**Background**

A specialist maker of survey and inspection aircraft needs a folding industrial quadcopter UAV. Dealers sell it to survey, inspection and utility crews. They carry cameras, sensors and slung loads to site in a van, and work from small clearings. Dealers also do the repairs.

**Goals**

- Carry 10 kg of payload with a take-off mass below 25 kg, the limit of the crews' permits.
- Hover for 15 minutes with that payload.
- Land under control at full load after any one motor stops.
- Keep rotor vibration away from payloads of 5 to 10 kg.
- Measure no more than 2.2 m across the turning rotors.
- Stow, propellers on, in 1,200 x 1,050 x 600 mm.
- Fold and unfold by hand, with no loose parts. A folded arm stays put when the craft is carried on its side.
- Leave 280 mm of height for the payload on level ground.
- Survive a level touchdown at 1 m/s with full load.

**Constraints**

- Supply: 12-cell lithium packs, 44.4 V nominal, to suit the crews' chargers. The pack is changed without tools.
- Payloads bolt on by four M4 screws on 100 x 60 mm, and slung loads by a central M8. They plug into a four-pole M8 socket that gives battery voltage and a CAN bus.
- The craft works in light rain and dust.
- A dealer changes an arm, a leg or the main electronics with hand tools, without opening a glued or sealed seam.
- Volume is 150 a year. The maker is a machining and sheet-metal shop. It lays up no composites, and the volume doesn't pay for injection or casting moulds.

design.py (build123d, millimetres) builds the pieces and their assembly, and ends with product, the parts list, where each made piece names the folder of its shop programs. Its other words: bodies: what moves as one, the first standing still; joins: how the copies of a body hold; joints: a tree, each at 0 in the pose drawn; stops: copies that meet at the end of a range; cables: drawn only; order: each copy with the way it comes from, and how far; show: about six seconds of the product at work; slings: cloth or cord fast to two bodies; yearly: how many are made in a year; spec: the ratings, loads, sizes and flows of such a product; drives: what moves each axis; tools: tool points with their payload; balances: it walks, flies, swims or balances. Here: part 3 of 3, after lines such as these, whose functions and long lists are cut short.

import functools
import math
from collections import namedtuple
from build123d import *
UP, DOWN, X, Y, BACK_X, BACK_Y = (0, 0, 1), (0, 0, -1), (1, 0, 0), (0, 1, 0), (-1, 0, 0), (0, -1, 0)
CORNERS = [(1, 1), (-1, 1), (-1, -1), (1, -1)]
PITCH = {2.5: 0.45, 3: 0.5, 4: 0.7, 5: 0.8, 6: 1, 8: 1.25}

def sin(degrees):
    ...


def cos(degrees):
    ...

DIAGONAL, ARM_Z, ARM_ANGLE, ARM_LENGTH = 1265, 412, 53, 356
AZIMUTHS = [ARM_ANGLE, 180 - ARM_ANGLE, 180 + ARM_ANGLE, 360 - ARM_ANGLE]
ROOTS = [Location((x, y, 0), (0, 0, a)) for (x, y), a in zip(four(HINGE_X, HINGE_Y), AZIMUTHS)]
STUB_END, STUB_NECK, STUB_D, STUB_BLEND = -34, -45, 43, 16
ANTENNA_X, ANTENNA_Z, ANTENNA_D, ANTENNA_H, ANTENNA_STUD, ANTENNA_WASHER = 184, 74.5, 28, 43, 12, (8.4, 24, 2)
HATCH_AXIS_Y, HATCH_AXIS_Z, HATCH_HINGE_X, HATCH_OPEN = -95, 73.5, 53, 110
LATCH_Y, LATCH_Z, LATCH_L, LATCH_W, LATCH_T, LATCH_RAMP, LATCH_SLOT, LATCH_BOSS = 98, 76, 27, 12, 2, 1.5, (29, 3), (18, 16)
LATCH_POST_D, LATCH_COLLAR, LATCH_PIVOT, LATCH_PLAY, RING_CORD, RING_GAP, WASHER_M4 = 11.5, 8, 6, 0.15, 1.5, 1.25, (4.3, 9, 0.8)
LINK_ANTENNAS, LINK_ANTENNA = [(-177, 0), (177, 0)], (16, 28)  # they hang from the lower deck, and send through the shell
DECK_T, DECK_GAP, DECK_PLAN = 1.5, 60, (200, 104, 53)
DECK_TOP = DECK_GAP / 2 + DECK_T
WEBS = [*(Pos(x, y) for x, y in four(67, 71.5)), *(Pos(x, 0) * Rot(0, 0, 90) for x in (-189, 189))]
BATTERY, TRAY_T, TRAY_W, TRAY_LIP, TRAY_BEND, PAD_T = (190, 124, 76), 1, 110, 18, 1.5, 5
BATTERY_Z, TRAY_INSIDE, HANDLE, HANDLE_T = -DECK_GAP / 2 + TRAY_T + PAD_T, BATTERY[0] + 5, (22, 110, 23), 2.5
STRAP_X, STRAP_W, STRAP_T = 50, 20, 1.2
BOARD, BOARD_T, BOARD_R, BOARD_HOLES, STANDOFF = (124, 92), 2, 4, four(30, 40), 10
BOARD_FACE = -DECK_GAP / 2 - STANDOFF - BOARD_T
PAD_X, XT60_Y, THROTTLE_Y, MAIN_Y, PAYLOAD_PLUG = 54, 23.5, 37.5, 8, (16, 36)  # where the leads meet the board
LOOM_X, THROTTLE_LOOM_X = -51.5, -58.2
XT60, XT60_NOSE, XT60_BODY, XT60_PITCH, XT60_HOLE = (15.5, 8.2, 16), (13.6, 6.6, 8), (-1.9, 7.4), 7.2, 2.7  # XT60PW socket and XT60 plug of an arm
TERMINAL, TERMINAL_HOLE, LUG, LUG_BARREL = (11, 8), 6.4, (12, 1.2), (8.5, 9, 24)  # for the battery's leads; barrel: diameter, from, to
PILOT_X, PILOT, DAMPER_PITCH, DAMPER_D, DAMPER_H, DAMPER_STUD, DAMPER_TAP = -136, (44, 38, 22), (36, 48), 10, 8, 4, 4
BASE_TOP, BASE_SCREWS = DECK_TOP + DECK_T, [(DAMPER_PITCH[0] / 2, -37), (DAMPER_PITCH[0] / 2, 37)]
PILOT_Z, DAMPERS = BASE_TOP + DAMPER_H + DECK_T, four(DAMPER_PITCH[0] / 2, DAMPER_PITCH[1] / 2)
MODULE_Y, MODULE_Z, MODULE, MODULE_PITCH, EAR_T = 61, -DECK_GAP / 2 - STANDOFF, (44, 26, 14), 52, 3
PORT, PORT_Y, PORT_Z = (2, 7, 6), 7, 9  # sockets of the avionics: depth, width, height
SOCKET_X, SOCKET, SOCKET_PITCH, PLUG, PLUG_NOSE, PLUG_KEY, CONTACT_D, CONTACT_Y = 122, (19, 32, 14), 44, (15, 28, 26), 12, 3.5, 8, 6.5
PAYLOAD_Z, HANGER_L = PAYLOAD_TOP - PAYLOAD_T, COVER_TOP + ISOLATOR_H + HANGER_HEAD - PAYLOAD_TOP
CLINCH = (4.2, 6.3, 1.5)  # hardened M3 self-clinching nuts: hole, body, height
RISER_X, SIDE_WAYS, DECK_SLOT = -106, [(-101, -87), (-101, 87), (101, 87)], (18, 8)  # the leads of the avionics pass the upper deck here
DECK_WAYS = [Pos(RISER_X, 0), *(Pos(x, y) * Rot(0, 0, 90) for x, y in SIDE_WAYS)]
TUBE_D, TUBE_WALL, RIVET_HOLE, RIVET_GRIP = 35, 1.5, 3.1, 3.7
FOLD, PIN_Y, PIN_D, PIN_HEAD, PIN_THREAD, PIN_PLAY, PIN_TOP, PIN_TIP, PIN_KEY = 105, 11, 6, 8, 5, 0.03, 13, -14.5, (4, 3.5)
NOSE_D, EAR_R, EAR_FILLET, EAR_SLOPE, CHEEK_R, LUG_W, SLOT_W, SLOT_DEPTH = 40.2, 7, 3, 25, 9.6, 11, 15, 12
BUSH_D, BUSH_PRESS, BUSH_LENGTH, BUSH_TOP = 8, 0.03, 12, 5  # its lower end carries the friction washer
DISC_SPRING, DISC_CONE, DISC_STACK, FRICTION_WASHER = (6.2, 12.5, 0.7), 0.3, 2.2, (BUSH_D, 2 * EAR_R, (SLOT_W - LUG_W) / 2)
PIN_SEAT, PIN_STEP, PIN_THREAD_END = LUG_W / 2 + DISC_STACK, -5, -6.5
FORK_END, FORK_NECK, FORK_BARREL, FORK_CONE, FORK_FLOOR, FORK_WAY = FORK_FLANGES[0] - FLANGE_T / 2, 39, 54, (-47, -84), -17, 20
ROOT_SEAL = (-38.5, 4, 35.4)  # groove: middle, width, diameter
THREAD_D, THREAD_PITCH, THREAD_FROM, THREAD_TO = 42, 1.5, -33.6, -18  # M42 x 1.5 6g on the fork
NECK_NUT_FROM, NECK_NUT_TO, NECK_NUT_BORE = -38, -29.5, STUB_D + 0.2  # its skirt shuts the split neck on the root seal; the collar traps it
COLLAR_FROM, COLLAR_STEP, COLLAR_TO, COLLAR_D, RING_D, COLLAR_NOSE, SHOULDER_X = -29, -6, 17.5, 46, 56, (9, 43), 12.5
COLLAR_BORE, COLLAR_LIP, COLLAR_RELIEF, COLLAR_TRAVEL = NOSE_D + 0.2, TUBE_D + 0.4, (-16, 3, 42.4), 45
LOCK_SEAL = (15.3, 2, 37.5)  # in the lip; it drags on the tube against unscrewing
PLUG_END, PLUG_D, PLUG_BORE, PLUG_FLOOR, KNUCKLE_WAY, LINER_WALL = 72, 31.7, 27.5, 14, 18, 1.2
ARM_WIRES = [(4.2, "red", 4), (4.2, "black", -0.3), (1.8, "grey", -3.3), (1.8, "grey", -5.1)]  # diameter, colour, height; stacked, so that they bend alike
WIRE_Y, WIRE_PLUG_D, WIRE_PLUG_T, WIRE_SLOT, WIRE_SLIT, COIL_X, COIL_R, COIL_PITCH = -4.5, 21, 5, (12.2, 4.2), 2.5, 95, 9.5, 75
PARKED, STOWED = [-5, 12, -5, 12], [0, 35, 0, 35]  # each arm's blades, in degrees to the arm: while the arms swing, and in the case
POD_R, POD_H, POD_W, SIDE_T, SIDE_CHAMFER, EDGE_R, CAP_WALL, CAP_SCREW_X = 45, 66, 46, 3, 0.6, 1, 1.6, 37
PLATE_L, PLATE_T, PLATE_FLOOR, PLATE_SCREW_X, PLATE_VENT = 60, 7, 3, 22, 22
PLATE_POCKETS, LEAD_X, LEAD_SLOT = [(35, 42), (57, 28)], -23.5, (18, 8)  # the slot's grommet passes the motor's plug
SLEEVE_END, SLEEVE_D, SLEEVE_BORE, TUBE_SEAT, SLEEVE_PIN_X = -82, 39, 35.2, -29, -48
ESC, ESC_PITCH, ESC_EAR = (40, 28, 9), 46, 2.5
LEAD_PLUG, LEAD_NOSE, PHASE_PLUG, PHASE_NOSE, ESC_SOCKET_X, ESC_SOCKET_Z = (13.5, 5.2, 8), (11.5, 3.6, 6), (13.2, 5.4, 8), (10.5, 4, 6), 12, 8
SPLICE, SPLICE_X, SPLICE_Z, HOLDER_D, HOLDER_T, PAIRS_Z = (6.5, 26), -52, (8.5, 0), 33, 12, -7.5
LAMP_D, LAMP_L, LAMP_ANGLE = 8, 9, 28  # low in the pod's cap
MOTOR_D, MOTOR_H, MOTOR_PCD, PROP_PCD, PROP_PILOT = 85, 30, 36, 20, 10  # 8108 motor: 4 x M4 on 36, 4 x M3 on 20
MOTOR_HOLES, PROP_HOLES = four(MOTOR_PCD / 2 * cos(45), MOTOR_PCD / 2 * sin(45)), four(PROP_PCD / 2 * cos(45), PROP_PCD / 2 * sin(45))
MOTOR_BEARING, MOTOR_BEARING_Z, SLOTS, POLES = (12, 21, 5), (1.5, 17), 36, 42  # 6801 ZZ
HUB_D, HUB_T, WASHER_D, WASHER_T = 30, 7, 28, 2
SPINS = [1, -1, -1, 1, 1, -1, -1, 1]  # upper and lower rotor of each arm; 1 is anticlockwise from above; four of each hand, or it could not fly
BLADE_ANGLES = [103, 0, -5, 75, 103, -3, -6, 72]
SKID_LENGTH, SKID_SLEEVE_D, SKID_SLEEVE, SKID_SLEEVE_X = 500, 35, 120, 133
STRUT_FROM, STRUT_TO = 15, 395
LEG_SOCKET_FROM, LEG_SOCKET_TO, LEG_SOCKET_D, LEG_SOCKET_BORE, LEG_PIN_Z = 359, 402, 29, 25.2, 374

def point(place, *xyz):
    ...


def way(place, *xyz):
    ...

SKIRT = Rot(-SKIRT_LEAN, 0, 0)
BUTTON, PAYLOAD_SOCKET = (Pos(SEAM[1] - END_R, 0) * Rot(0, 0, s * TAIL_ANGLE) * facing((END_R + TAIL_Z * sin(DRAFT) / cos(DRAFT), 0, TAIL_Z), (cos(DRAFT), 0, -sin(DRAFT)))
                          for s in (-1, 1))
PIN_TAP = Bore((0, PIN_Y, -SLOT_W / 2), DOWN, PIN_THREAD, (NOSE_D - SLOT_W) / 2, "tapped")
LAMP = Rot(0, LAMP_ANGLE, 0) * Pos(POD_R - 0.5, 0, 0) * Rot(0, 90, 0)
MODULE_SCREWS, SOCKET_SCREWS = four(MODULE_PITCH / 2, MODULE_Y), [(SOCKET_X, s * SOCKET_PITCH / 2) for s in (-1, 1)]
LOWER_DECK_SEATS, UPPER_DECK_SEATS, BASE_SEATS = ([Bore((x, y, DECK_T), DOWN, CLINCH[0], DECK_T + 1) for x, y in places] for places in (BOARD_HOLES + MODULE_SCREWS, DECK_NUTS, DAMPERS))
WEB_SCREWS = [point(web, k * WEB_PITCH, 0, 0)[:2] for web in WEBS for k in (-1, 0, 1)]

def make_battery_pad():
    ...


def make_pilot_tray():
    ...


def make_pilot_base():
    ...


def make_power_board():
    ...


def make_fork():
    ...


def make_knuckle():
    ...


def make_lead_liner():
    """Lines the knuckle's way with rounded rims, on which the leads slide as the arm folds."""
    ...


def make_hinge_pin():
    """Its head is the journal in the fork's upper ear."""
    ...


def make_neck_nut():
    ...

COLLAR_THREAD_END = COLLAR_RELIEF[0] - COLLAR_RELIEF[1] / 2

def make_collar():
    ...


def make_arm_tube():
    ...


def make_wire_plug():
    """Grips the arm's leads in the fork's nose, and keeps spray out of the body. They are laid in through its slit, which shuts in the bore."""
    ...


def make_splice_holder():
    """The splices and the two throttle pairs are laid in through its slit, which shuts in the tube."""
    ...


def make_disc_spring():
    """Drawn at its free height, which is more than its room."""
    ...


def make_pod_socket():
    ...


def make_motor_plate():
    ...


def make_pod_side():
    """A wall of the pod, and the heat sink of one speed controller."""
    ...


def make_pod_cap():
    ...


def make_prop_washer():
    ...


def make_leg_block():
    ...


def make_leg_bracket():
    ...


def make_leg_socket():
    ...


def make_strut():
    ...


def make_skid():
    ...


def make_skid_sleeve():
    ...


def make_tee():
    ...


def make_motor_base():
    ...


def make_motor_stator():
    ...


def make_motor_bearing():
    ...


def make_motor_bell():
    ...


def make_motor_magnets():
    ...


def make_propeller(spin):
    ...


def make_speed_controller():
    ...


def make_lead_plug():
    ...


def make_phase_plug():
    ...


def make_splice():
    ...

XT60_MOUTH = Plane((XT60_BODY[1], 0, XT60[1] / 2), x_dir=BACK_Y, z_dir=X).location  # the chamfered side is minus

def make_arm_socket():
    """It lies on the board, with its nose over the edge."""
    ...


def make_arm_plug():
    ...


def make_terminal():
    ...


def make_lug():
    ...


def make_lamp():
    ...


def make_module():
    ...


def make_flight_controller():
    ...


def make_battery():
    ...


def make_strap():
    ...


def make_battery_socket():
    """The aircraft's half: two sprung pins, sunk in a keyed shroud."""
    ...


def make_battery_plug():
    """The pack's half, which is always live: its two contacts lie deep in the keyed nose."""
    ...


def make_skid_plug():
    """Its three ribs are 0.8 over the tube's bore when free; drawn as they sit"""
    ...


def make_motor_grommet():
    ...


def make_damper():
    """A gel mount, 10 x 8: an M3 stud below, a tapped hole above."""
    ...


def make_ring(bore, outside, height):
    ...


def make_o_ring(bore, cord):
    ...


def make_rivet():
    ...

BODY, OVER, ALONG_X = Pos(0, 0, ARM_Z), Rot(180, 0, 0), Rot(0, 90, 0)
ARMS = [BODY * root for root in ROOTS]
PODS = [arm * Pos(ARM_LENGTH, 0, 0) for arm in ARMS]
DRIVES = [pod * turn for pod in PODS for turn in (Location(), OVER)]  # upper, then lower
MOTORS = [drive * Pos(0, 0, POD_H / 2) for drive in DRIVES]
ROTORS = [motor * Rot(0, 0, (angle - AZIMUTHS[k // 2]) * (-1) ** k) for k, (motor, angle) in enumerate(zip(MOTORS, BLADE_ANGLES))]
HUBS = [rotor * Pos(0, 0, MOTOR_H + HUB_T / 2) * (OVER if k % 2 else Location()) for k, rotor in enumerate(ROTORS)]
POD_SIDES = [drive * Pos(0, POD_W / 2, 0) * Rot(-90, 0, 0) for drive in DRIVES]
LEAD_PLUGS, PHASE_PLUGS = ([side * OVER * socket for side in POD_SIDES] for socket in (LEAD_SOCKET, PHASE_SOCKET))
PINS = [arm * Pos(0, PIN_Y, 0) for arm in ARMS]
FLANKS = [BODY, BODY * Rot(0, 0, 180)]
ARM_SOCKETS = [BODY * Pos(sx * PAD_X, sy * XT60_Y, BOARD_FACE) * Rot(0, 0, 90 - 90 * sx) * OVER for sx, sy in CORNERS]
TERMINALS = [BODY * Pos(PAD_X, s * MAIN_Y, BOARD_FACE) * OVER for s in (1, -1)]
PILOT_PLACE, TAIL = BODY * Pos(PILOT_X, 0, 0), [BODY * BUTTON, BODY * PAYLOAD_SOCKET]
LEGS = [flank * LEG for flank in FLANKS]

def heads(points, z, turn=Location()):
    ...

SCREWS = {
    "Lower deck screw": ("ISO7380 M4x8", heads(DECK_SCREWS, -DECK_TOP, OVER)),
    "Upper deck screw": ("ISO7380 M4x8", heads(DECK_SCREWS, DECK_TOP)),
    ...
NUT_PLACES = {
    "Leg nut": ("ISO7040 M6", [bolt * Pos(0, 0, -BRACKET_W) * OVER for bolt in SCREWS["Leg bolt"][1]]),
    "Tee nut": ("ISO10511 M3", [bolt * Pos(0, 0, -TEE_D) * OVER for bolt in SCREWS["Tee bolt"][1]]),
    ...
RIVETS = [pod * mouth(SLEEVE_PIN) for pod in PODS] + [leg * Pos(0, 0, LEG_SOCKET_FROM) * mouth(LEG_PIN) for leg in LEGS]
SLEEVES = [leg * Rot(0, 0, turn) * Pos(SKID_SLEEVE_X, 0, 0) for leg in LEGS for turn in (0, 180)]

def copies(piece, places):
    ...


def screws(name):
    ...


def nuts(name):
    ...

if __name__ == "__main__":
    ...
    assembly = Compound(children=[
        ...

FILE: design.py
        BODY * Pos(0, 0, BATTERY_Z - PAD_T) * make_battery_pad(),  # Battery pad-1
        BODY * Pos(0, 0, BATTERY_Z) * make_battery(),  # Battery-1
        *copies(make_strap(), heads([(-STRAP_X, 0), (STRAP_X, 0)], -DECK_TOP)),  # Battery strap
        BODY * Pos(SOCKET_X, 0, DECK_TOP) * make_battery_socket(),  # Battery socket-1
        BODY * Pos(SOCKET_X, 0, DECK_TOP + EAR_T) * make_battery_plug(),  # Battery plug-1
        BODY * Pos(0, 0, BOARD_FACE + BOARD_T) * OVER * make_power_board(),  # Power board-1
        *copies(make_terminal(), TERMINALS),  # Board terminal
        *copies(make_lug(), [terminal * Pos(0, 0, TERMINAL[1]) for terminal in TERMINALS]),  # Cable lug
        *copies(make_arm_socket(), ARM_SOCKETS),  # Arm socket
        *copies(make_arm_plug(), [socket * XT60_MOUTH for socket in ARM_SOCKETS]),  # Arm plug
        *copies(make_ring(3, CLINCH[0], STANDOFF), heads(BOARD_HOLES + MODULE_SCREWS, -DECK_GAP / 2, OVER)),  # Board standoff
        PILOT_PLACE * Pos(0, 0, DECK_TOP) * make_pilot_base(),  # Controller base-1
        *copies(make_damper(), [PILOT_PLACE * Pos(x, y, BASE_TOP) for x, y in DAMPERS]),  # Damper
        PILOT_PLACE * Pos(0, 0, PILOT_Z - DECK_T) * make_pilot_tray(),  # Controller tray-1
        PILOT_PLACE * Pos(0, 0, PILOT_Z) * make_flight_controller(),  # Flight controller-1
        BODY * Pos(0, MODULE_Y, MODULE_Z) * OVER * make_module(),  # Satellite receiver-1
        BODY * Pos(0, -MODULE_Y, MODULE_Z) * OVER * make_module(),  # Radio-1
        *copies(make_fork(), ARMS),  # Hinge fork
        *copies(make_o_ring(35, 3), [arm * Pos(ROOT_SEAL[0], 0, 0) * ALONG_X for arm in ARMS]),  # Root seal
        *copies(make_neck_nut(), ARMS),  # Neck nut
        *copies(make_o_ring(TUBE_D, 1.5), [arm * Pos(LOCK_SEAL[0], 0, 0) * ALONG_X for arm in ARMS]),  # Collar seal
        *copies(make_hinge_pin(), PINS),  # Hinge pin
        *copies(make_ring(PIN_D + 0.02, BUSH_D + BUSH_PRESS, BUSH_LENGTH), [pin * Pos(0, 0, BUSH_TOP - BUSH_LENGTH) for pin in PINS]),  # Hinge bush
        *copies(make_disc_spring(), [pin * Pos(0, 0, LUG_W / 2 + k * DISC_SPRING[2]) for pin in PINS for k in range(3)]),  # Disc spring
        *copies(make_ring(*FRICTION_WASHER), [pin * Pos(0, 0, -SLOT_W / 2) for pin in PINS]),  # Friction washer
        *copies(make_knuckle(), ARMS),  # Hinge knuckle
        *copies(make_lead_liner(), [arm * Pos(0, WIRE_Y, 0) * ALONG_X for arm in ARMS]),  # Lead liner
        *copies(make_collar(), ARMS),  # Lock collar
        *copies(make_arm_tube(), [arm * Pos(SHOULDER_X, 0, 0) for arm in ARMS]),  # Arm tube
        *copies(make_wire_plug(), [arm * Pos(FORK_FLOOR, 0, 0) * Plane.YZ.location for arm in ARMS]),  # Cable grommet
        *copies(make_splice_holder(), [pod * Pos(TUBE_SEAT - HOLDER_T, 0, 0) * Plane.YZ.location for pod in PODS]),  # Splice holder
        *copies(make_splice(), [pod * Pos(SPLICE_X, 0, z) * ALONG_X for pod in PODS for z in SPLICE_Z]),  # Splice
        *copies(make_pod_socket(), PODS),  # Pod socket
        *copies(make_pod_cap(), PODS),  # Pod cap
        *copies(make_lamp(), [pod * LAMP for pod in PODS]),  # Navigation lamp
        *copies(make_pod_side(), POD_SIDES),  # Pod side
        *copies(make_speed_controller(), [side * OVER for side in POD_SIDES]),  # Speed controller
        *copies(make_lead_plug(), LEAD_PLUGS),  # Lead plug
        *copies(make_phase_plug(), PHASE_PLUGS),  # Phase plug
        *copies(make_motor_plate(), MOTORS),  # Motor plate
        *copies(make_motor_grommet(), [motor * Pos(LEAD_X, 0, -PLATE_FLOOR) for motor in MOTORS]),  # Motor grommet
        *copies(make_motor_base(), MOTORS),  # Motor base
        *copies(make_motor_stator(), MOTORS),  # Motor stator
        *copies(make_motor_bearing(), [motor * Pos(0, 0, z) for motor in MOTORS for z in MOTOR_BEARING_Z]),  # Motor bearing
        *copies(make_motor_bell(), ROTORS),  # Motor bell
        *copies(make_motor_magnets(), ROTORS),  # Motor magnets
        *copies(make_propeller(1), [hub for hub, spin in zip(HUBS, SPINS) if spin > 0]),  # Propeller CCW
        *copies(make_propeller(-1), [hub for hub, spin in zip(HUBS, SPINS) if spin < 0]),  # Propeller CW
        *copies(make_prop_washer(), [rotor * Pos(0, 0, MOTOR_H + HUB_T) for rotor in ROTORS]),  # Propeller washer
        *copies(make_leg_block(), FLANKS),  # Leg block
        *copies(make_leg_bracket(), FLANKS),  # Leg bracket
        *copies(make_leg_socket(), [leg * Pos(0, 0, LEG_SOCKET_FROM) for leg in LEGS]),  # Leg socket
        *copies(make_strut(), [leg * Pos(0, 0, STRUT_FROM) for leg in LEGS]),  # Strut
        *copies(make_tee(), LEGS),  # Skid tee
        *copies(make_skid(), LEGS),  # Skid
        *copies(make_skid_sleeve(), SLEEVES),  # Skid sleeve
        *copies(make_skid_plug(), [sleeve * Pos(SKID_LENGTH / 2 - SKID_SLEEVE_X, 0, 0) for sleeve in SLEEVES]),  # Skid plug
        *screws("Lower deck screw"),  # Lower deck screw
        *screws("Upper deck screw"),  # Upper deck screw
        *screws("Web screw"),  # Web screw
        *screws("Post screw"),  # Post screw
        *screws("Tray screw"),  # Tray screw
        *screws("Board screw"),  # Board screw
        *screws("Terminal screw"),  # Terminal screw
        *screws("Module screw"),  # Module screw
        *screws("Socket screw"),  # Socket screw
        *screws("Base screw"),  # Base screw
        *screws("Damper screw"),  # Damper screw
        *screws("Cover screw"),  # Cover screw
        *screws("Payload screw"),  # Payload screw
        *screws("Latch screw"),  # Latch screw
        *screws("Stop screw"),  # Stop screw
        *screws("Hinge screw"),  # Hinge screw
        *copies(make_rivet(), RIVETS),  # Rivet
        *screws("Motor screw"),  # Motor screw
        *screws("Propeller screw"),  # Propeller screw
        *screws("Side screw"),  # Side screw
        *screws("Controller screw"),  # Controller screw
        *screws("Cap screw"),  # Cap screw

        *screws("Bracket screw"),  # Bracket screw
        *screws("Leg bolt"),  # Leg bolt
        *screws("Tee bolt"),  # Tee bolt
        *nuts("Leg nut"),  # Leg nut
        *nuts("Tee nut"),  # Tee nut
        *nuts("Latch nut"),  # Latch nut
        *nuts("Panel nut"),  # Panel nut
    ])


# ---- The product
def named(piece, k=0, each=1):
    """The copies of a piece that belong to the k-th arm, drive or leg."""
    return [f"{piece}-{k * each + i + 1}" for i in range(each)]


def one(piece, k=0):
    return named(piece, k)[0]


def made(piece, material, finish, **more):
    return {piece: {"folder": piece.lower().replace(" ", "_"), "material": material, "finish": finish, **more}}


def bought(piece, name, finish, grams, **more):
    return {piece: {"bought": name, "finish": finish, "grams": grams, **more}}


def thread(d, start, end, male=False, pitch=None):
    return {"male": male, "d": d, "pitch": pitch or PITCH[d], "from": list(start), "to": list(end)}


def big_thread(start, end, male=False):
    return thread(THREAD_D, (start, 0, 0), (end, 0, 0), male, THREAD_PITCH)


AL, STRONG_AL = "aluminium 6061-T6", "aluminium 7075-T6"
WHITE, PALE, BLACK, BLACK_PLASTIC = "#dde2e8 paint", "#d3dae2 paint", "#2b2b2f anodised", "#232326 plastic"
RED, GREY, CARBON = "#a8242a anodised", "#b4b7bb anodised", "#67676b plastic"
MOTOR = "brushless outrunner motor 8108 KV100, 50 V 25 A"
PIECES = {
    **made("Upper shell", "PC-ABS", WHITE), **made("Lower shell", "PC-ABS", WHITE), **made("Hatch", "PC-ABS", WHITE),
    **made("Side strip", "PA12", "white plastic"), **made("End strip", "PA12", "white plastic"),
    **made("Gasket", "foam", "dark grey foam"), **made("Battery pad", "foam", "dark grey foam"), **made("Cable grommet", "foam", "dark grey foam"),
    **made("Latch post", "brass C360", "nickel"), **made("Latch", STRONG_AL, GREY),
    **made("Nut plate", STRONG_AL, BLACK), **made("Cord lug", "PA12", "white plastic"), **made("Hatch lip", "PA12", "white plastic"),
    **made("Battery guide", "PA12", BLACK_PLASTIC), **made("Lead liner", "PA12", BLACK_PLASTIC),
    **made("Lower deck", STRONG_AL, BLACK), **made("Upper deck", STRONG_AL, BLACK), **made("Controller tray", STRONG_AL, BLACK),
    **made("Deck web", AL, BLACK), **made("Shell post", AL, RED), **made("Payload post", AL, RED),
    **made("Payload plate", STRONG_AL, BLACK), **made("Battery tray", "aluminium 5052-H32", "aluminium"),
    **made("Power board", "FR4", "green"),
    **made("Hinge fork", STRONG_AL, BLACK, threads=[big_thread(THREAD_FROM, THREAD_TO, True), thread(PIN_THREAD, PIN_TAP.at, (0, PIN_Y, PIN_TIP))]),
    **made("Lock collar", AL, BLACK, threads=[big_thread(COLLAR_FROM, COLLAR_THREAD_END)]), **made("Neck nut", AL, BLACK, threads=[big_thread(STUB_END, NECK_NUT_TO)]),
    **made("Hinge knuckle", STRONG_AL, BLACK),
    **made("Hinge pin", "stainless steel 303", "stainless steel", threads=[thread(PIN_THREAD, (0, 0, PIN_THREAD_END), (0, 0, PIN_TIP), True)]),
    **made("Pod socket", AL, BLACK), **made("Pod side", AL, BLACK), **made("Motor plate", AL, BLACK), **made("Pod cap", "PA12", BLACK_PLASTIC),
    **made("Propeller washer", STRONG_AL, BLACK),
    **made("Leg block", STRONG_AL, BLACK), **made("Leg bracket", STRONG_AL, BLACK), **made("Leg socket", STRONG_AL, BLACK),
    **made("Skid tee", AL, BLACK), **made("Skid sleeve", "foam", "black rubber"),
    **made("Belly cover", STRONG_AL, WHITE), **made("Cover gasket", "foam", "dark grey foam"), **made("Payload hanger", AL, BLACK),
    **made("Controller base", STRONG_AL, BLACK), **made("Splice holder", "foam", "dark grey foam"),
    # Stock tube, which its supplier cuts, drills and paints. The anodising and the epoxy keep it off the bare aluminium.
    **bought("Arm tube", "roll-wrapped carbon tube 35 x 1.5, lengthwise intermediate-modulus fibre, 130 GPa", PALE, 77, material="carbon fibre"),
    **bought("Strut", "roll-wrapped carbon tube 25 x 1.5", PALE, 66, material="carbon fibre"),
    **bought("Skid", "roll-wrapped carbon tube 25 x 1", PALE, 58, material="carbon fibre"),
    **bought("Motor base", MOTOR, BLACK, 36, threads=[thread(4, (x, y, 0), (x, y, 7)) for x, y in MOTOR_HOLES]),
    **bought("Motor stator", MOTOR, "copper", 108), **bought("Motor bearing", MOTOR, "steel", 6), **bought("Motor magnets", MOTOR, "steel", 34),
    **bought("Motor bell", MOTOR, BLACK, 48, threads=[thread(3, (x, y, MOTOR_H), (x, y, MOTOR_H - 6.2)) for x, y in PROP_HOLES]),
    **bought("Propeller CCW", "carbon propeller 27.5 x 8.8 in, anticlockwise", CARBON, 55, material="carbon fibre"),
    **bought("Propeller CW", "carbon propeller 27.5 x 8.8 in, clockwise", CARBON, 55, material="carbon fibre"),
    **bought("Speed controller", "potted speed controller, 60 V 40 A, opto-isolated PWM input, lamp output", "dark grey plastic", 26),
    **bought("Lead plug", "keyed plug XT30 (2+2), 15 A, 30 A peak", "black plastic", 2),
    **bought("Phase plug", "keyed three-pole plug MR30, 15 A, 30 A peak", "yellow plastic", 1.5),
    **bought("Splice", "insulated crimp splice, 12 AWG to 2 x 16 AWG, 50 A", "yellow plastic", 1.8),
    **bought("Arm socket", "keyed board socket XT60PW, 30 A, 60 A peak", "yellow plastic", 3.5), **bought("Arm plug", "keyed plug XT60, 30 A, 60 A peak", "yellow plastic", 3.5),
    **bought("Board terminal", "tinned brass solder terminal M5, 150 A, 250 A peak", "tin", 5, material="brass C360", threads=[thread(5, (0, 0, TERMINAL[1]), (0, 0, 0))]),
    **bought("Cable lug", "sleeved copper ring lug 8 AWG, M5", "tin", 3.5, material="copper"),
    **bought("Navigation lamp", "sealed red, green and white LED lamp 8 mm, 5 V 1 W, smoked lens", "dark grey plastic", 1.5),
    **bought("Battery", "lithium battery 12S 44.4 V 22 Ah, 220 A peak, with 250 A fuse, protection board, thermistor and carry handle", "#3a4a66 plastic", 3850),
    **bought("Battery strap", "hook-and-loop battery strap 20 x 500 with buckle", "black fabric", 9, material="fabric"),
    **bought("Battery socket", "keyed anti-spark panel socket, shrouded 8 mm pins, 150 A, 250 A peak", "yellow plastic", 20),
    **bought("Battery plug", "keyed anti-spark plug, sunk 8 mm contacts, 150 A, 250 A peak", "yellow plastic", 20),
    **bought("Flight controller", "flight controller 3 W, inputs for 5 V and 12 V, eight PWM outputs, CAN, with gyros, accelerometers, barometer, compass and buzzer", "orange plastic", 45),
    **bought("Satellite receiver", "two-antenna RTK satellite receiver 5 V 1 W", "dark grey plastic", 24),
    **bought("Radio", "control and data radio 2.4 GHz, 12 V 4 W, two antenna ports", "dark grey plastic", 30),
    **bought("Antenna", "helix satellite antenna 50 ohm, M8 stud, sealed base", BLACK_PLASTIC, 18, threads=[thread(8, (0, 0, 0), (0, 0, -ANTENNA_STUD), True)]),
    **bought("Link antenna", "stub antenna 2.4 GHz 50 ohm, M8 stud, sealed base", BLACK_PLASTIC, 6, threads=[thread(8, (0, 0, 0), (0, 0, -ANTENNA_STUD), True)]),
    **bought("Payload socket", "panel socket M8, 4 poles, 60 V 4 A, IP67", "nickel", 5, threads=[thread(8, (0, 0, 0), (0, 0, -ANTENNA_STUD), True)]),
    **bought("Dust cap", "rubber sealing cap for an M8 socket", "black rubber", 0.3, material="rubber EPDM"),
    **bought("Safety button", "momentary push button switch 8 mm with status LED, 24 V 0.5 A, IP67", "stainless steel", 5, threads=[thread(8, (0, 0, 0), (0, 0, -12), True)]),
    **bought("Damper", "silicone gel vibration mount 10 x 8, M3", "black rubber", 2,
             threads=[thread(3, (0, 0, 0), (0, 0, -DAMPER_STUD), True), thread(3, (0, 0, DAMPER_H), (0, 0, DAMPER_H - DAMPER_TAP))]),
    **bought("Payload isolator", "silicone isolation bush 10 x 20 x 20, 20 Shore A, 8.5 N/mm", "black rubber", 5.3, material="silicone"),
    **bought("Payload washer", "rubber washer 7 x 18 x 1.5", "black rubber", 0.4, material="rubber EPDM"),
    **bought("Antenna washer", "large washer 8.4 x 24 x 2 (ISO 7093)", "stainless steel", 6, material="stainless steel 304"),
    **bought("Hatch cord", "braided polyester cord 2 mm, 800 N", "black fabric", 0.8, material="fabric"),
    **bought("Motor grommet", "oval rubber grommet for a slot 18 x 8, 3 deep", "black rubber", 0.2, material="rubber EPDM"),
    **bought("Deck grommet", "oval rubber grommet for a slot 18 x 8", "black rubber", 0.2, material="rubber EPDM"),
    **bought("Skid plug", "plastic plug for tube 25 x 1", BLACK_PLASTIC, 2, material="LDPE"),
    **bought("Button washer", "rubber sealing washer 8 x 13 x 1", "black rubber", 0.1, material="rubber EPDM"),
    **bought("Hinge leaf", "stainless torque hinge 30 mm, 0.18 N m", "stainless steel", 5),
    **bought("Hinge flap", "stainless torque hinge 30 mm, 0.18 N m", "stainless steel", 3),
    **bought("Hinge bush", "bronze bush 6 x 8 x 12", "bronze", 1.8, material="sintered bronze"),
    **bought("Disc spring", "disc spring DIN 2093 A12.5, 12.5 x 6.2 x 0.7, 670 N", "stainless steel", 0.5, material="stainless spring steel 301", flexible=True),
    **bought("Friction washer", "phenolic friction washer 8 x 14 x 2", "brown plastic", 0.4, material="phenolic laminate"),
    "Rivet": {"bought": f"RIVET 3x{RIVET_GRIP}"}, "Deck nut": {"bought": "CLINCH M3"}, "Board standoff": {"bought": f"STANDOFF M3x{STANDOFF}"},
    "Root seal": {"bought": "ORING 35x3"}, "Collar seal": {"bought": f"ORING {TUBE_D}x1.5"},
    "Latch ring": {"bought": f"ORING {LATCH_COLLAR}x{RING_CORD}"}, "Latch washer": {"bought": "ISO7089 M4"},
    **{piece: {"bought": name, "finish": "stainless steel" if piece.startswith(("Latch", "Hinge")) else "blackened stainless steel"} for piece, (name, _) in (SCREWS | NUT_PLACES).items()},
    "Leg bolt": {"bought": SCREWS["Leg bolt"][0], "finish": "zinc steel"},  # property class 10.9, for a touchdown on a slippery floor
}

PROPELLERS = [f"Propeller {'CCW' if spin > 0 else 'CW'}-{SPINS[:k + 1].count(spin)}" for k, spin in enumerate(SPINS)]
ROTOR_NAMES = [f"{level_name} rotor {k + 1}" for k in range(4) for level_name in ("upper", "lower")]
DRIVE_PARTS = {"Pod side": 1, "Speed controller": 1, "Lead plug": 1, "Phase plug": 1, "Motor plate": 1, "Motor grommet": 1, "Motor base": 1, "Motor stator": 1, "Motor bearing": 2,
               "Motor screw": 4, "Side screw": 6, "Controller screw": 2, "Cap screw": 1}
ARM_PARTS = {"Hinge knuckle": 1, "Hinge bush": 1, "Disc spring": 3, "Friction washer": 1, "Lead liner": 1, "Arm tube": 1, "Stop screw": 1, "Rivet": 1, "Pod socket": 1, "Pod cap": 1, "Navigation lamp": 1,
             "Splice holder": 1, "Splice": 2, **{piece: 2 * each for piece, each in DRIVE_PARTS.items()}}
ROTOR_PARTS = {"Motor bell": 1, "Motor magnets": 1, "Propeller washer": 1, "Propeller screw": 4}
BODIES = {
    "frame": ["Lower deck-1"],
    **{f"arm {k + 1}": [copy for piece, each in ARM_PARTS.items() for copy in named(piece, k, each)] for k in range(4)},
    **{f"collar {k + 1}": [one("Lock collar", k), one("Collar seal", k)] for k in range(4)},
    **{name: [PROPELLERS[k], *(copy for piece, each in ROTOR_PARTS.items() for copy in named(piece, k, each))] for k, name in enumerate(ROTOR_NAMES)},
    "hatch": ["Hatch-1", *named("Hinge flap", 0, 2), *named("Hinge screw", 1, 4), *named("Nut plate", 1, 2), "Cord lug-1", "Hatch lip-1"],
    "latch": ["Latch-1"],
}

ENGAGED = THREAD_TO - COLLAR_FROM


def spin(turns):
    return {name: SPINS[k] * 360 * turns for k, name in enumerate(ROTOR_NAMES)}


def blades(angles, turns=0):
    """The rotors' values that set each arm's blades at these angles to it, by the shortest way to their parked place."""
    parked = [(AZIMUTHS[k // 2] + PARKED[k // 2] - angle + 90) % 180 - 90 for k, angle in enumerate(BLADE_ANGLES)]
    return {name: spin(turns)[name] + parked[k] + angles[k // 2] - PARKED[k // 2] for k, name in enumerate(ROTOR_NAMES)}


JOINTS = [
    # With the blades parked, the arms fold in any order while the craft stands on its skids.
    *({"name": f"fold {k + 1}", "type": "hinge", "on": "frame", "moves": f"arm {k + 1}", "at": point(pin, 0, 0, 0), "axis": UP, "range": [0, FOLD],
       "holds_by": [one("Friction washer", k), one("Hinge fork", k)], "after": {f"lock {k + 1}.slide": COLLAR_TRAVEL, **blades(PARKED)}} for k, pin in enumerate(PINS)),
    # The collar turns and slides on its arm. Its first 11 mm are on the fork's thread; then it is drawn back to the stop screw.
    *({"name": f"lock {k + 1}", "type": "turn-slide", "on": f"arm {k + 1}", "moves": f"collar {k + 1}", "at": point(arm, 0, 0, 0), "axis": way(arm, 1, 0, 0),
       "range": {"slide": [0, COLLAR_TRAVEL]}, "holds_by": [one("Collar seal", k), one("Arm tube", k)]} for k, arm in enumerate(ARMS)),
    *({"name": name, "type": "hinge", "on": f"arm {k // 2 + 1}", "moves": name, "at": point(MOTORS[k], 0, 0, MOTOR_H / 2), "axis": UP} for k, name in enumerate(ROTOR_NAMES)),
    {"name": "latch", "type": "hinge", "on": "frame", "moves": "latch", "at": point(BODY, 0, LATCH_Y, LATCH_Z), "axis": UP, "holds_by": ["Latch ring-1", "Latch-1"]},
    {"name": "hatch", "type": "hinge", "on": "frame", "moves": "hatch", "at": point(BODY, 0, HATCH_AXIS_Y, HATCH_AXIS_Z), "axis": [1, 0, 0],
     "range": [0, HATCH_OPEN], "after": {"latch": 90}, "holds_by": ["Hinge leaf-1", "Hinge flap-1"]},
]

CLINCHED = {"Upper deck-1": named("Deck nut", 0, 4), "Controller base-1": named("Deck nut", 1, 4), "Lower deck-1": named("Board standoff", 0, len(LOWER_DECK_SEATS))}
JOINS = [
    *([one("Arm tube", k), one(piece, k), "glue"] for k in range(4) for piece in ("Hinge knuckle", "Pod socket")),
    *([one(piece, k), one("Hinge knuckle", k), how] for k in range(4) for piece, how in (("Hinge bush", "press"), ("Lead liner", "glue"))),
    *([one("Friction washer", k), one("Hinge bush", k), "press"] for k in range(4)),
    *([one("Navigation lamp", k), one("Pod cap", k), "glue"] for k in range(4)),
    *([one(foam, k), one(piece, k), "press"] for k in range(4) for foam, piece in (("Cable grommet", "Hinge fork"), ("Splice holder", "Arm tube"))),
    *([copy, one("Splice holder", k), "press"] for k in range(4) for copy in named("Splice", k, 2)),
    *([copy, "Power board-1", "solder"] for copy in named("Arm socket", 0, 4) + named("Board terminal", 0, 2)),
    *([one("Motor grommet", k), one("Motor plate", k), "press"] for k in range(8)),
    *([copy, "Upper deck-1", "press"] for copy in named("Deck grommet", 0, len(DECK_WAYS))),
    *([one("Strut", k), one(piece, k), "glue"] for k in range(2) for piece in ("Leg socket", "Skid tee")),
    *([one("Skid", k), one("Skid tee", k), "glue"] for k in range(2)),
    *([copy, one("Skid", k), "press"] for k in range(2) for piece in ("Skid sleeve", "Skid plug") for copy in named(piece, k, 2)),
    *([one("Skid sleeve", k), one("Skid plug", k), "press"] for k in range(4)),
    *([one("Nut plate", k), "Hatch-1" if k > 1 else "Upper shell-1", "glue"] for k in range(4)),  # the glue also seals the screw holes
    # A bead of neutral silicone seals the seam, along its strips too, and the legs' notches. It stays shut: the hatch and the belly's cover give the way in.
    *([strip, shell, "glue"] for strip in named("Side strip", 0, 4) + named("End strip", 0, 2) for shell in ("Lower shell-1", "Upper shell-1")),
    *([copy, "Lower shell-1", "glue"] for copy in ("Upper shell-1", *named("Leg block", 0, 2))),
    ["Cord lug-1", "Hatch-1", "glue"], ["Hatch lip-1", "Hatch-1", "glue"], ["Battery guide-1", "Upper deck-1", "glue"],
    *(["Hatch cord-1", end, "tie"] for end in ("Cord lug-1", "Upper deck-1")),
    *([nut, sheet, "press"] for sheet, clinched in CLINCHED.items() for nut in clinched),
    ["Gasket-1", "Upper shell-1", "glue"], ["Cover gasket-1", "Belly cover-1", "glue"], ["Battery pad-1", "Battery tray-1", "glue"],
    ["Flight controller-1", "Controller tray-1", "glue"],  # by foam tape
    # The plugs' sprung contacts grip, and they are pulled by hand
    ["Battery plug-1", "Battery socket-1", "press"], *([one(plug, k), one("Speed controller", k), "press"] for k in range(8) for plug in ("Lead plug", "Phase plug")),
    *([one("Arm plug", k), one("Arm socket", k), "press"] for k in range(4)), ["Dust cap-1", "Payload socket-1", "press"],
    *([strap, "Battery-1", "tie"] for strap in named("Battery strap", 0, 2)),  # drawn tight and closed by hook and loop
]


def put(what, source=UP, travel=40):
    return {"put": [what] if isinstance(what, str) else what, "from": [round(v, 6) for v in source], "travel": travel}


def drive_in(piece, k=0, each=None):
    """Screws or nuts that go in together, each along its own axis."""
    places = (SCREWS | NUT_PLACES)[piece][1]
    each, steps = each or len(places), {}
    for copy, place in zip(named(piece, k, each), places[k * each:]):
        steps.setdefault(tuple(round(v, 6) + 0 for v in way(place, 0, 0, 1)), []).append(copy)
    return [put(names, source, 40 if "bolt" in piece else 18) for source, names in steps.items()]


def group(name, *steps):
    return {"group": name, "steps": list(steps)}


def drive_groups(k):
    """The motor's plug goes through the grommet before the motor is screwed down."""
    up, inward = way(MOTORS[k], 0, 0, 1), way(POD_SIDES[k], 0, 0, -1)
    motor = [one("Motor base", k), one("Motor stator", k), *named("Motor bearing", k, 2), one("Motor bell", k), one("Motor magnets", k)]
    return [group(f"motor {k + 1}", put(one("Motor plate", k)), put(one("Motor grommet", k), way(MOTORS[k], 0, 0, -1), 15), put(motor, up), *drive_in("Motor screw", k, 4)),
            group(f"side {k + 1}", put(one("Pod side", k)), put(one("Speed controller", k), inward), *drive_in("Controller screw", k, 2))]


def boom_groups(k):
    """An arm is built, wired and tested on the bench, as a unit. Its harness is threaded through the knuckle, one XT30 after the other, and wound into its
    two turns in the open; the tube slides over it. The holder is closed round the splices, and the pod's socket goes over the plugs last."""
    out, back, left, right = (way(ARMS[k], *v) for v in (X, BACK_X, Y, BACK_Y))
    first, second = 2 * k, 2 * k + 1
    return [*drive_groups(first), *drive_groups(second),
            group(f"knuckle {k + 1}", put(one("Hinge knuckle", k)), put(one("Hinge bush", k), UP, 25), put(one("Lead liner", k), out, 80),
                  put(one("Friction washer", k), DOWN, 25), *(put(spring, UP, 25) for spring in named("Disc spring", k, 3))),  # grease holds the springs
            group(f"collar {k + 1}", put(one("Lock collar", k)), {"put": [one("Collar seal", k)], "in_place": "opened"}),
            group(f"cap {k + 1}", put(one("Pod cap", k)), put(one("Navigation lamp", k), way(PODS[k] * LAMP, 0, 0, 1), 20)),
            group(f"splices {k + 1}", put(one("Splice holder", k)), put(named("Splice", k, 2), out)),
            group(f"boom {k + 1}", put(one("Arm tube", k)), put(f"@collar {k + 1}", back), put(f"@knuckle {k + 1}", back, 110), *drive_in("Stop screw", k, 1),
                  put(f"@splices {k + 1}", out), put(one("Pod socket", k), out, 70), put(one("Rivet", k), DOWN, 18),
                  put(f"@side {first + 1}", left), *drive_in("Side screw", 3 * first, 2),
                  put(f"@motor {first + 1}"), put(f"@motor {second + 1}", DOWN), *drive_in("Side screw", 3 * first + 1, 2), *drive_in("Side screw", 3 * first + 2, 2),
                  put(f"@side {second + 1}", right), *drive_in("Side screw", second, 6),
                  put(named("Lead plug", k, 2) + named("Phase plug", k, 2), out, 50), put(f"@cap {k + 1}", out), *drive_in("Cap screw", k, 2))]


def arm_steps(k):
    """A cord draws the arm's two plugs in through the fork; the grommet is closed round their leads and pushed in after them.
    The arm is pinned with the collar slid back, and plugged into the board through the belly's opening."""
    out, socket = way(ARMS[k], *X), ARM_SOCKETS[k]
    pin = {**put(one("Hinge pin", k)), "aside": {copy: way(ARMS[k], COLLAR_TRAVEL, 0, 0) for copy in BODIES[f"collar {k + 1}"]}}
    plug = {"put": [one("Arm plug", k)], "path": [way(socket, *move) for move in ((9, 0, 0), (0, 0, 20), (-9, 0, 0), (0, 0, 50))]}
    return [put(one("Cable grommet", k), out), put(f"@boom {k + 1}", out, 80), pin, plug]


def leg_group(k):
    leg = LEGS[k]
    return group(f"leg {k + 1}", put(one("Skid tee", k)), put(one("Skid", k), (1, 0, 0), 320), put(one("Strut", k), way(leg, 0, 0, 1)),
                 *drive_in("Tee bolt", k, 2), *drive_in("Tee nut", k, 2), put(one("Leg socket", k), way(leg, 0, 0, 1), 50), put(one("Rivet", 4 + k), way(leg, 0, -1, 0), 18),
                 *(put(one(piece, i), way(SLEEVES[i], 1, 0, 0), 140) for piece in ("Skid plug", "Skid sleeve") for i in (2 * k, 2 * k + 1)))


def leg_steps(k):
    return [put(one("Leg bracket", k), way(FLANKS[k], 0, 1, 0)), *drive_in("Bracket screw", k, 2), put(f"@leg {k + 1}", way(LEGS[k], 0, 1, 0), 50),
            *drive_in("Leg bolt", k, 2), *drive_in("Leg nut", k, 2)]


def rotor_steps(k):
    up = way(MOTORS[k], 0, 0, 1)
    return [put(PROPELLERS[k], up), put(one("Propeller washer", k), up), *drive_in("Propeller screw", k, 4)]


ORDER = [
    *(group(f"fork {k + 1}", put(one("Hinge fork", k)), {"put": [one("Root seal", k)], "in_place": "opened"}) for k in range(4)),  # stretched over the nose
    group("top deck", put("Upper deck-1"), put(CLINCHED["Upper deck-1"], DOWN), put(named("Deck grommet", 0, len(DECK_WAYS))), put("Battery guide-1"),
          put(named("Shell post", 0, 4)), *drive_in("Post screw", 0, 4)),
    group("pilot", put("Controller base-1"), put(CLINCHED["Controller base-1"], DOWN), put(named("Damper", 0, 4)), put("Controller tray-1"),
          *drive_in("Damper screw"), put("Flight controller-1")),
    group("board", put("Power board-1"), put(named("Arm socket", 0, 4) + named("Board terminal", 0, 2), DOWN)),
    group("belly", put("Lower shell-1"), put(named("Side strip", 0, 4) + named("End strip", 0, 2)),
          *(put(fitting, way(place, *UP)) for fitting, place in zip(("Safety button-1", "Payload socket-1"), TAIL)),
          *(put(one("Button washer", k), way(place, *DOWN)) for k, place in enumerate(TAIL)), *drive_in("Panel nut", 1, 2), put("Dust cap-1", way(PAYLOAD_SOCKET, *UP))),
    group("canopy", put("Upper shell-1"), put(named("Antenna", 0, 2)), put(named("Antenna washer", 0, 2), DOWN), *drive_in("Panel nut", 0, 2),
          put("Latch post-1"), put("Latch washer-1", DOWN), *drive_in("Latch screw"), put(named("Nut plate", 0, 2), DOWN),
          *(put([one("Hinge leaf", k), one("Hinge flap", k)]) for k in range(2)), *drive_in("Hinge screw", 0, 4), put("Gasket-1")),
    group("lid", put("Hatch-1"), put(named("Nut plate", 1, 2), way(SKIRT, 0, 0, -1), 20), put("Cord lug-1", DOWN), put("Hatch lip-1", Y, 20)),
    group("carrier", put("Payload plate-1"), put(named("Payload washer", 0, 4)), put("Belly cover-1"), put(["Cover gasket-1", *named("Payload isolator", 0, 4)]),
          put(named("Payload hanger", 0, 4)), *drive_in("Payload screw")),
    *(step for k in range(4) for step in boom_groups(k)), leg_group(0), leg_group(1),
    put("Lower deck-1"), put(CLINCHED["Lower deck-1"]), put(named("Link antenna", 0, 2), DOWN), *drive_in("Panel nut", 2, 2),
    *(put(f"@fork {k + 1}") for k in range(4)), put(named("Leg block", 0, 2) + named("Deck web", 0, len(WEBS))),
    *drive_in("Lower deck screw"), *drive_in("Web screw", 0, len(WEB_SCREWS)),
    put("Battery tray-1"), put(named("Payload post", 0, 4), DOWN), *drive_in("Tray screw"), put("Battery pad-1"),
    put(named("Shell post", 1, 4), DOWN), *drive_in("Post screw", 2, 4),
    put("@top deck"), *drive_in("Upper deck screw"), *drive_in("Web screw", 1, len(WEB_SCREWS)),
    put("@belly", DOWN, 100), *drive_in("Post screw", 3, 4), put("@canopy", UP, 100), *drive_in("Post screw", 1, 4),
    *(put(one("Neck nut", k), way(ARMS[k], *X), 60) for k in range(4)),
    # All that may need service goes in through the two openings of the closed body, and comes out the same way
    {"put": ["@pilot"], "path": [[0, 0, 2.8], [12, 0, 0], [0, 0, 8], [20, 0, 0], [0, 0, 70]]}, *drive_in("Base screw"), put("Battery socket-1", UP, 90), *drive_in("Socket screw"),
    *({"put": [module], "path": [[0, 0, -15], [0, -15 * s, 0], [0, 0, -50]]} for module, s in (("Satellite receiver-1", 1), ("Radio-1", -1))), *drive_in("Module screw"),
    put("@board", DOWN, 70), *drive_in("Board screw"), put(named("Cable lug", 0, 2), DOWN, 60), *drive_in("Terminal screw"),
    *leg_steps(0), *leg_steps(1), *(step for k in range(4) for step in arm_steps(k)),
    put("@carrier", DOWN), *drive_in("Cover screw"),
    put("Battery-1", UP, 110), put("Battery plug-1", UP, 70),
    {"put": named("Battery strap", 0, 2), "in_place": "threaded"},  # threaded before the belly goes on, and only closed here
    {"put": ["@lid"], "path": [[0, 0.9, 0.5], [0, 0, 40]]}, *drive_in("Hinge screw", 1, 4),
    {"put": ["Hatch cord-1"], "in_place": "tied"},
    put("Latch ring-1"), {**put("Latch-1"), "turn": {"at": point(BODY, 0, LATCH_Y, LATCH_Z), "axis": UP, "angle": 90}}, put("Latch washer-2"), *drive_in("Latch nut"),
    *(step for k in range(8) for step in rotor_steps(k)),
]


def lead(d, colour, *points):
    return {"d": d, "finish": f"{colour} rubber", "through": list(points)}


def via(body, place, at, direction):
    return [body, point(place, *at), way(place, *direction)]


def inboard(at, direction):
    return via("frame", BODY, at, direction)


ESC_FACE, LANE_Z, CUP_PITCH, BRANCH_D = POD_W / 2 - ESC[2], 23, 4, 2.4


def to_plug(body, plug, cup, side):
    """A lead's last stretch in the pod: out along the lane above (1) or below (-1) the controller, and back into its plug."""
    back, turn = -LEAD_PLUG[2], (LANE_Z - ESC_SOCKET_Z) / 2
    return [via(body, plug, (cup, 2 * side * turn, 10), DOWN), via(body, plug, (cup, 2 * side * turn, back), DOWN),
            via(body, plug, (cup, side * turn, back - turn), (0, -side, 0)), via(body, plug, (cup, 0, back), UP)]


def arm_leads(k):
    """Plus, minus and a throttle pair for each controller run in one braided sleeve from the board through fork and tube. Two loose turns in the tube
    give 40 mm of slack for the fold's 28, and draw it back like a spring. Behind its splice, plus or minus has a branch to each controller's plug."""
    (sx, sy), arm, pod, body, leads = CORNERS[k], ARMS[k], PODS[k], f"arm {k + 1}", []
    plugs, pair_d, mouth_x = LEAD_PLUGS[2 * k:2 * k + 2], ARM_WIRES[-1][0], FORK_END - 7
    starts = [*(point(Pos(0, 0, -ARM_Z) * ARM_SOCKETS[k] * XT60_MOUTH, s * XT60_PITCH / 2, 0, XT60[2]) for s in (-1, 1)),
              *((sx * (BOARD[0] / 2 - 2), sy * (THROTTLE_Y + s * pair_d / 2), BOARD_FACE - 2) for s in (-1, 1))]
    ends = [*([via(body, pod, (SPLICE_X, 0, z), X)] for z in SPLICE_Z),
            *([*(via(body, pod, (x, s * pair_d / 2, PAIRS_Z), X) for x in (SPLICE_X, TUBE_SEAT)), *to_plug(body, plug, CUP_PITCH, -1)] for s, plug in zip((1, -1), plugs))]
    for (d, colour, high), start, end in zip(ARM_WIRES, starts, ends):
        bend, low = 18 + high, BOARD_FACE - XT60[1] / 2 + high
        drop, sweep = point(ROOTS[k], mouth_x - bend, WIRE_Y, 0), 18 - high
        coil = [via(body, arm, (COIL_X + COIL_PITCH * a / 360, -COIL_R * cos(a), high + COIL_R * sin(a)), (COIL_PITCH / math.tau / COIL_R, sin(a), cos(a)))
                for a in range(0, 721, 90)]
        leads.append(lead(d, colour, inboard(start, (sx, 0, 0)), inboard((start[0] + sx * 18, (start[1] + drop[1]) / 2, low), (sx * 20, drop[1] - start[1], 0)),
                          inboard((drop[0] - sx * sweep, drop[1], low), (sx, 0, 0)), inboard((*drop[:2], low + sweep), UP), inboard((*drop[:2], high - bend), UP),
                          *(via("frame", arm, (x, WIRE_Y, high), X) for x in (mouth_x, FORK_FLOOR)), *(via(body, arm, (x, WIRE_Y, high), X) for x in (0, PLUG_END - 10)), *coil, *end))
    for (_, colour, _), z, cup in zip(ARM_WIRES, SPLICE_Z, (-CUP_PITCH, 0)):
        leads += [lead(BRANCH_D, colour, via(body, pod, (SPLICE_X + SPLICE[1], s * BRANCH_D / 2, z), (3, s, 0)), *to_plug(body, plug, cup, -1)) for s, plug in zip((1, -1), plugs)]
    loop = [((20, 0, -4), (-3, 0, 2)), ((4, -2, 0), BACK_X), ((-1, 3, 0), Y), ((4, 8, 0), X), ((11, 8, 0), X), ((17, ESC_FACE, 0), Y)]  # lets the cap come off
    return [*leads, lead(1.6, "grey", via(body, pod * LAMP, (0, 0, -LAMP_L), DOWN), *(via(body, pod, *step) for step in loop))]


def phase_leads(k):
    body, drive, x, turn = f"arm {k // 2 + 1}", DRIVES[k], LEAD_X - 1.5, 7.5
    return [lead(BRANCH_D, "black", via(body, drive, (x, -3 * s, POD_H / 2 + 7.5), DOWN), via(body, drive, (x, -3 * s, LANE_Z + turn), DOWN),
                 via(body, drive, (x + turn, -3 * s, LANE_Z), X), *to_plug(body, PHASE_PLUGS[k], s * CUP_PITCH, 1)) for s in (-1, 0, 1)]


def main_leads():
    """The pack's leads reach its plug in a loop, which lets it be pulled. The socket's leads end in lugs, which pass its opening in the deck."""
    leads, under, turn, outlet = [], DECK_TOP - SOCKET[2], 20, BATTERY_Z + BATTERY[2] - 7.5
    low = BOARD_FACE - TERMINAL[1] - LUG_BARREL[0] / 2
    for s, colour in ((1, "red"), (-1, "black")):
        high, back = DECK_TOP + EAR_T + 14 + 4 * s, SOCKET_X + PLUG[0] / 2
        leads += [lead(6.5, colour, inboard((BATTERY[0] / 2, -2 * turn - 1.25 * (high - outlet), outlet), X), inboard((back + 6, -2 * turn, high), X), inboard((back + 6 + turn, -turn, high), Y),
                       inboard((back + 6, 0, high), BACK_X), inboard((back, 0, high), BACK_X)),
                  lead(6.5, colour, inboard((SOCKET_X, s * CONTACT_Y, under), DOWN), inboard((SOCKET_X, s * MAIN_Y, low + turn), DOWN),
                       inboard((SOCKET_X - turn, s * MAIN_Y, low), BACK_X), inboard((PAD_X + LUG_BARREL[2], s * MAIN_Y, low), BACK_X))]
    return leads


def avionics_leads():
    port, rail, stud, turn = PILOT_Z + PILOT[2] / 2, MODULE_Z - PORT_Z, ANTENNA_Z - ANTENNA_STUD, 11
    reach, header, way_x, way_y = MODULE[0] / 2 - PORT[0], BOARD_FACE - 4, *SIDE_WAYS[2]

    def riser(y):
        x = PILOT_X + PILOT[0] / 2 - PORT[0]
        return [inboard((x + turn, y, BOARD_FACE), UP), inboard((x + turn, y, port - turn), UP), inboard((x, y, port), BACK_X)]

    leads = [lead(3.6, "grey", inboard((x, 0, header), DOWN), inboard((x - 14, y, header - drop), BACK_X), inboard((RISER_X + 16, y, header - drop), BACK_X), *riser(y))
             for x, y, drop in ((LOOM_X, 4, 20), (THROTTLE_LOOM_X, 0, 14))]
    leads += [lead(3, "grey", via("frame", TAIL[0], (0, 0, -16), DOWN), inboard((125, -70, -64), BACK_X), inboard((-70, -70, -64), BACK_X), inboard((-100, -30, -60), Y), *riser(-4)),
              # 220 mm long and bowed, so that the shell can hang low while it is plugged in
              lead(4, "grey", inboard((*PAYLOAD_PLUG, BOARD_FACE - 7), DOWN), inboard((45, 17, -68), X), inboard((130, -14, -68), X), inboard((150, 6, -56), Y),
                   via("frame", TAIL[1], (0, 0, -ANTENNA_STUD), UP))]
    for s, (link_x, _) in zip((-1, 1), LINK_ANTENNAS):
        x, ahead, inward = s * (way_x - 4.5), (s, 0, 0), link_x - s * 2 * turn
        leads += [lead(2.5, "black", inboard((s * reach, MODULE_Y + PORT_Y, rail), ahead), inboard((x - s * 15, way_y, rail), ahead), inboard((x, way_y, rail + 15), UP),
                       inboard((x, way_y, DECK_TOP + 3), UP), inboard((x + s * turn, way_y + 2, DECK_TOP + 3 + turn), ahead),
                       inboard((s * ANTENNA_X, 26, DECK_TOP + turn), BACK_Y), inboard((s * ANTENNA_X, 0, stud), UP)),
                  lead(2.5, "black", inboard((s * reach, PORT_Y - MODULE_Y, rail), ahead), inboard((s * 122, -63, rail), ahead), inboard((inward, -28, rail), Y),
                       inboard((inward, -8, -DECK_TOP), UP), inboard((link_x - s * turn, -3, ANTENNA_STUD + turn - DECK_TOP), ahead), inboard((link_x, 0, ANTENNA_STUD - DECK_TOP), DOWN))]
        for colour, up in (("red", 1.9), ("black", 0), ("grey", -1.9)):
            x, y = up - way_x - 2.5, s * MODULE_Y - PORT_Y
            leads.append(lead(1.8, colour, inboard((-reach, y, rail + up), BACK_X), inboard((x + turn - up, s * (way_y - 6), rail + up), (-3, s, 0)), inboard((x, s * way_y, rail + turn + 4), UP),
                              inboard((x, s * way_y, DECK_TOP), UP), inboard((-122, s * 76, port + up - 3), (-1, -s, 0)), inboard((PILOT_X, s * 42, port + up), (0, -s, 0)),
                              inboard((PILOT_X, s * (PILOT[1] / 2 - PORT[0]), port + up), (0, -s, 0))))
    return leads


def folds(angle):
    return {f"fold {k + 1}": angle for k in range(4)}


def collars(back):
    return {f"lock {k + 1}.{move}": value for k in range(4) for move, value in (("slide", back), ("turn", 360 * min(back, ENGAGED) / THREAD_PITCH))}


product = {
    "name": "Folding coaxial quadcopter",
    "yearly": 150,
    "pieces": PIECES,
    "bodies": BODIES,
    "joins": JOINS,
    "joints": JOINTS,
    "stops": [*({"joint": f"fold {k + 1}", "at": at, "between": [one("Hinge knuckle", k), one("Hinge fork", k)]} for k in range(4) for at in (0, FOLD)),
              *({"joint": f"lock {k + 1}.slide", "at": at, "between": [one("Lock collar", k), one(piece, k)]} for k in range(4) for at, piece in ((0, "Hinge knuckle"), (COLLAR_TRAVEL, "Stop screw")))],
    "slings": [["Hatch cord-1", "frame", "hatch"]],
    # Direct drive: 100 rpm a volt gives 0.095 N m an ampere, so 1.2 N m at 12.5 A and 2.4 N m at 25 A; 3,900 rpm.
    "drives": [{"joint": name, "by": [one("Motor stator", k), one("Motor bell", k)], "rated": 1.2, "peak": 2.4, "speed": 23400, "brake": False} for k, name in enumerate(ROTOR_NAMES)],
    "tools": [{"on": "Payload plate-1", "at": point(BODY, 0, 0, PAYLOAD_Z), "payload_kg": 10}],
    "balances": True,
    # Battery rail, 44.4 V (36 to 50.4), 60 A in a loaded hover, 100 A rated, 200 A peak: battery with its fuse, 8 AWG pair, anti-spark plug
    #   and socket, 8 AWG pair, ring lugs on the power board's M5 terminals.
    # Motor rail: the battery rail through the board's shunts, with no switch in it. One 12 AWG pair an arm (50 A peak) runs from an XT60 plug to
    #   two crimped splices, and a 16 AWG pair on to each controller's XT30 plug (12.5 A, 25 A peak); each motor has three 16 AWG leads and an MR30 plug.
    # 12 V 0.5 A and 5 V 1.2 A from the board's two fused regulators: one loom to the flight controller, which runs on either, and passes 5 V
    #   on to the satellite receiver and 12 V to the radio. Each of these two has a coaxial lead to each of its antennas.
    # The safety button and its LED have a lead to the flight controller. After every power-up it holds all eight drives off until the button is
    #   pressed, and a second press on the ground stops them; in flight only the pilot's stop command does.
    #   If one motor stops in flight, it also stops the opposite arm's rotor that turns the other way, and lands at once.
    # Throttle: each controller has a PWM line of its own, from the flight controller's second loom by way of the board and a twisted pair, and no
    #   bus joins them. The upper controller feeds the pod's lamp, red or green at the nose and flashing white at the tail. The motors have no brakes or encoders.
    # Payload: the battery rail through a 3 A blade fuse, and a CAN bus that serves nothing else, fused and clamped on the board, in one lead to the socket in the tail.
    # A loom is drawn as one lead, and the small signal plugs on the board, the avionics and the lamps are left out
    "cables": [*main_leads(), *avionics_leads(), *(c for k in range(4) for c in arm_leads(k)), *(c for k in range(8) for c in phase_leads(k))],
    "order": ORDER,

    "show": [{"move": blades(PARKED, 3), "seconds": 1.8, "steady": True},
             {"move": {**collars(ENGAGED), "latch": 90}, "seconds": 0.4},
             {"move": collars(COLLAR_TRAVEL), "seconds": 0.2},
             {"move": {**folds(FOLD), "hatch": 90}, "seconds": 1.3},
             {"move": blades(STOWED, 3), "seconds": 0.4},
             {"move": blades(PARKED, 3), "seconds": 0.4},
             {"move": {**folds(0), "hatch": 0}, "seconds": 1.3},
             {"move": collars(ENGAGED), "seconds": 0.2},
             {"move": {**collars(0), "latch": 0}, "seconds": 0.4},
             {"move": spin(6), "seconds": 1.8, "steady": True}],
    "spec": {"grams": 10450, "volts": 44.4, "loads": [{"on": "Payload plate-1", "newtons": 98, "way": DOWN}, {"on": "Motor plate-1", "newtons": 115, "way": UP}]},
}
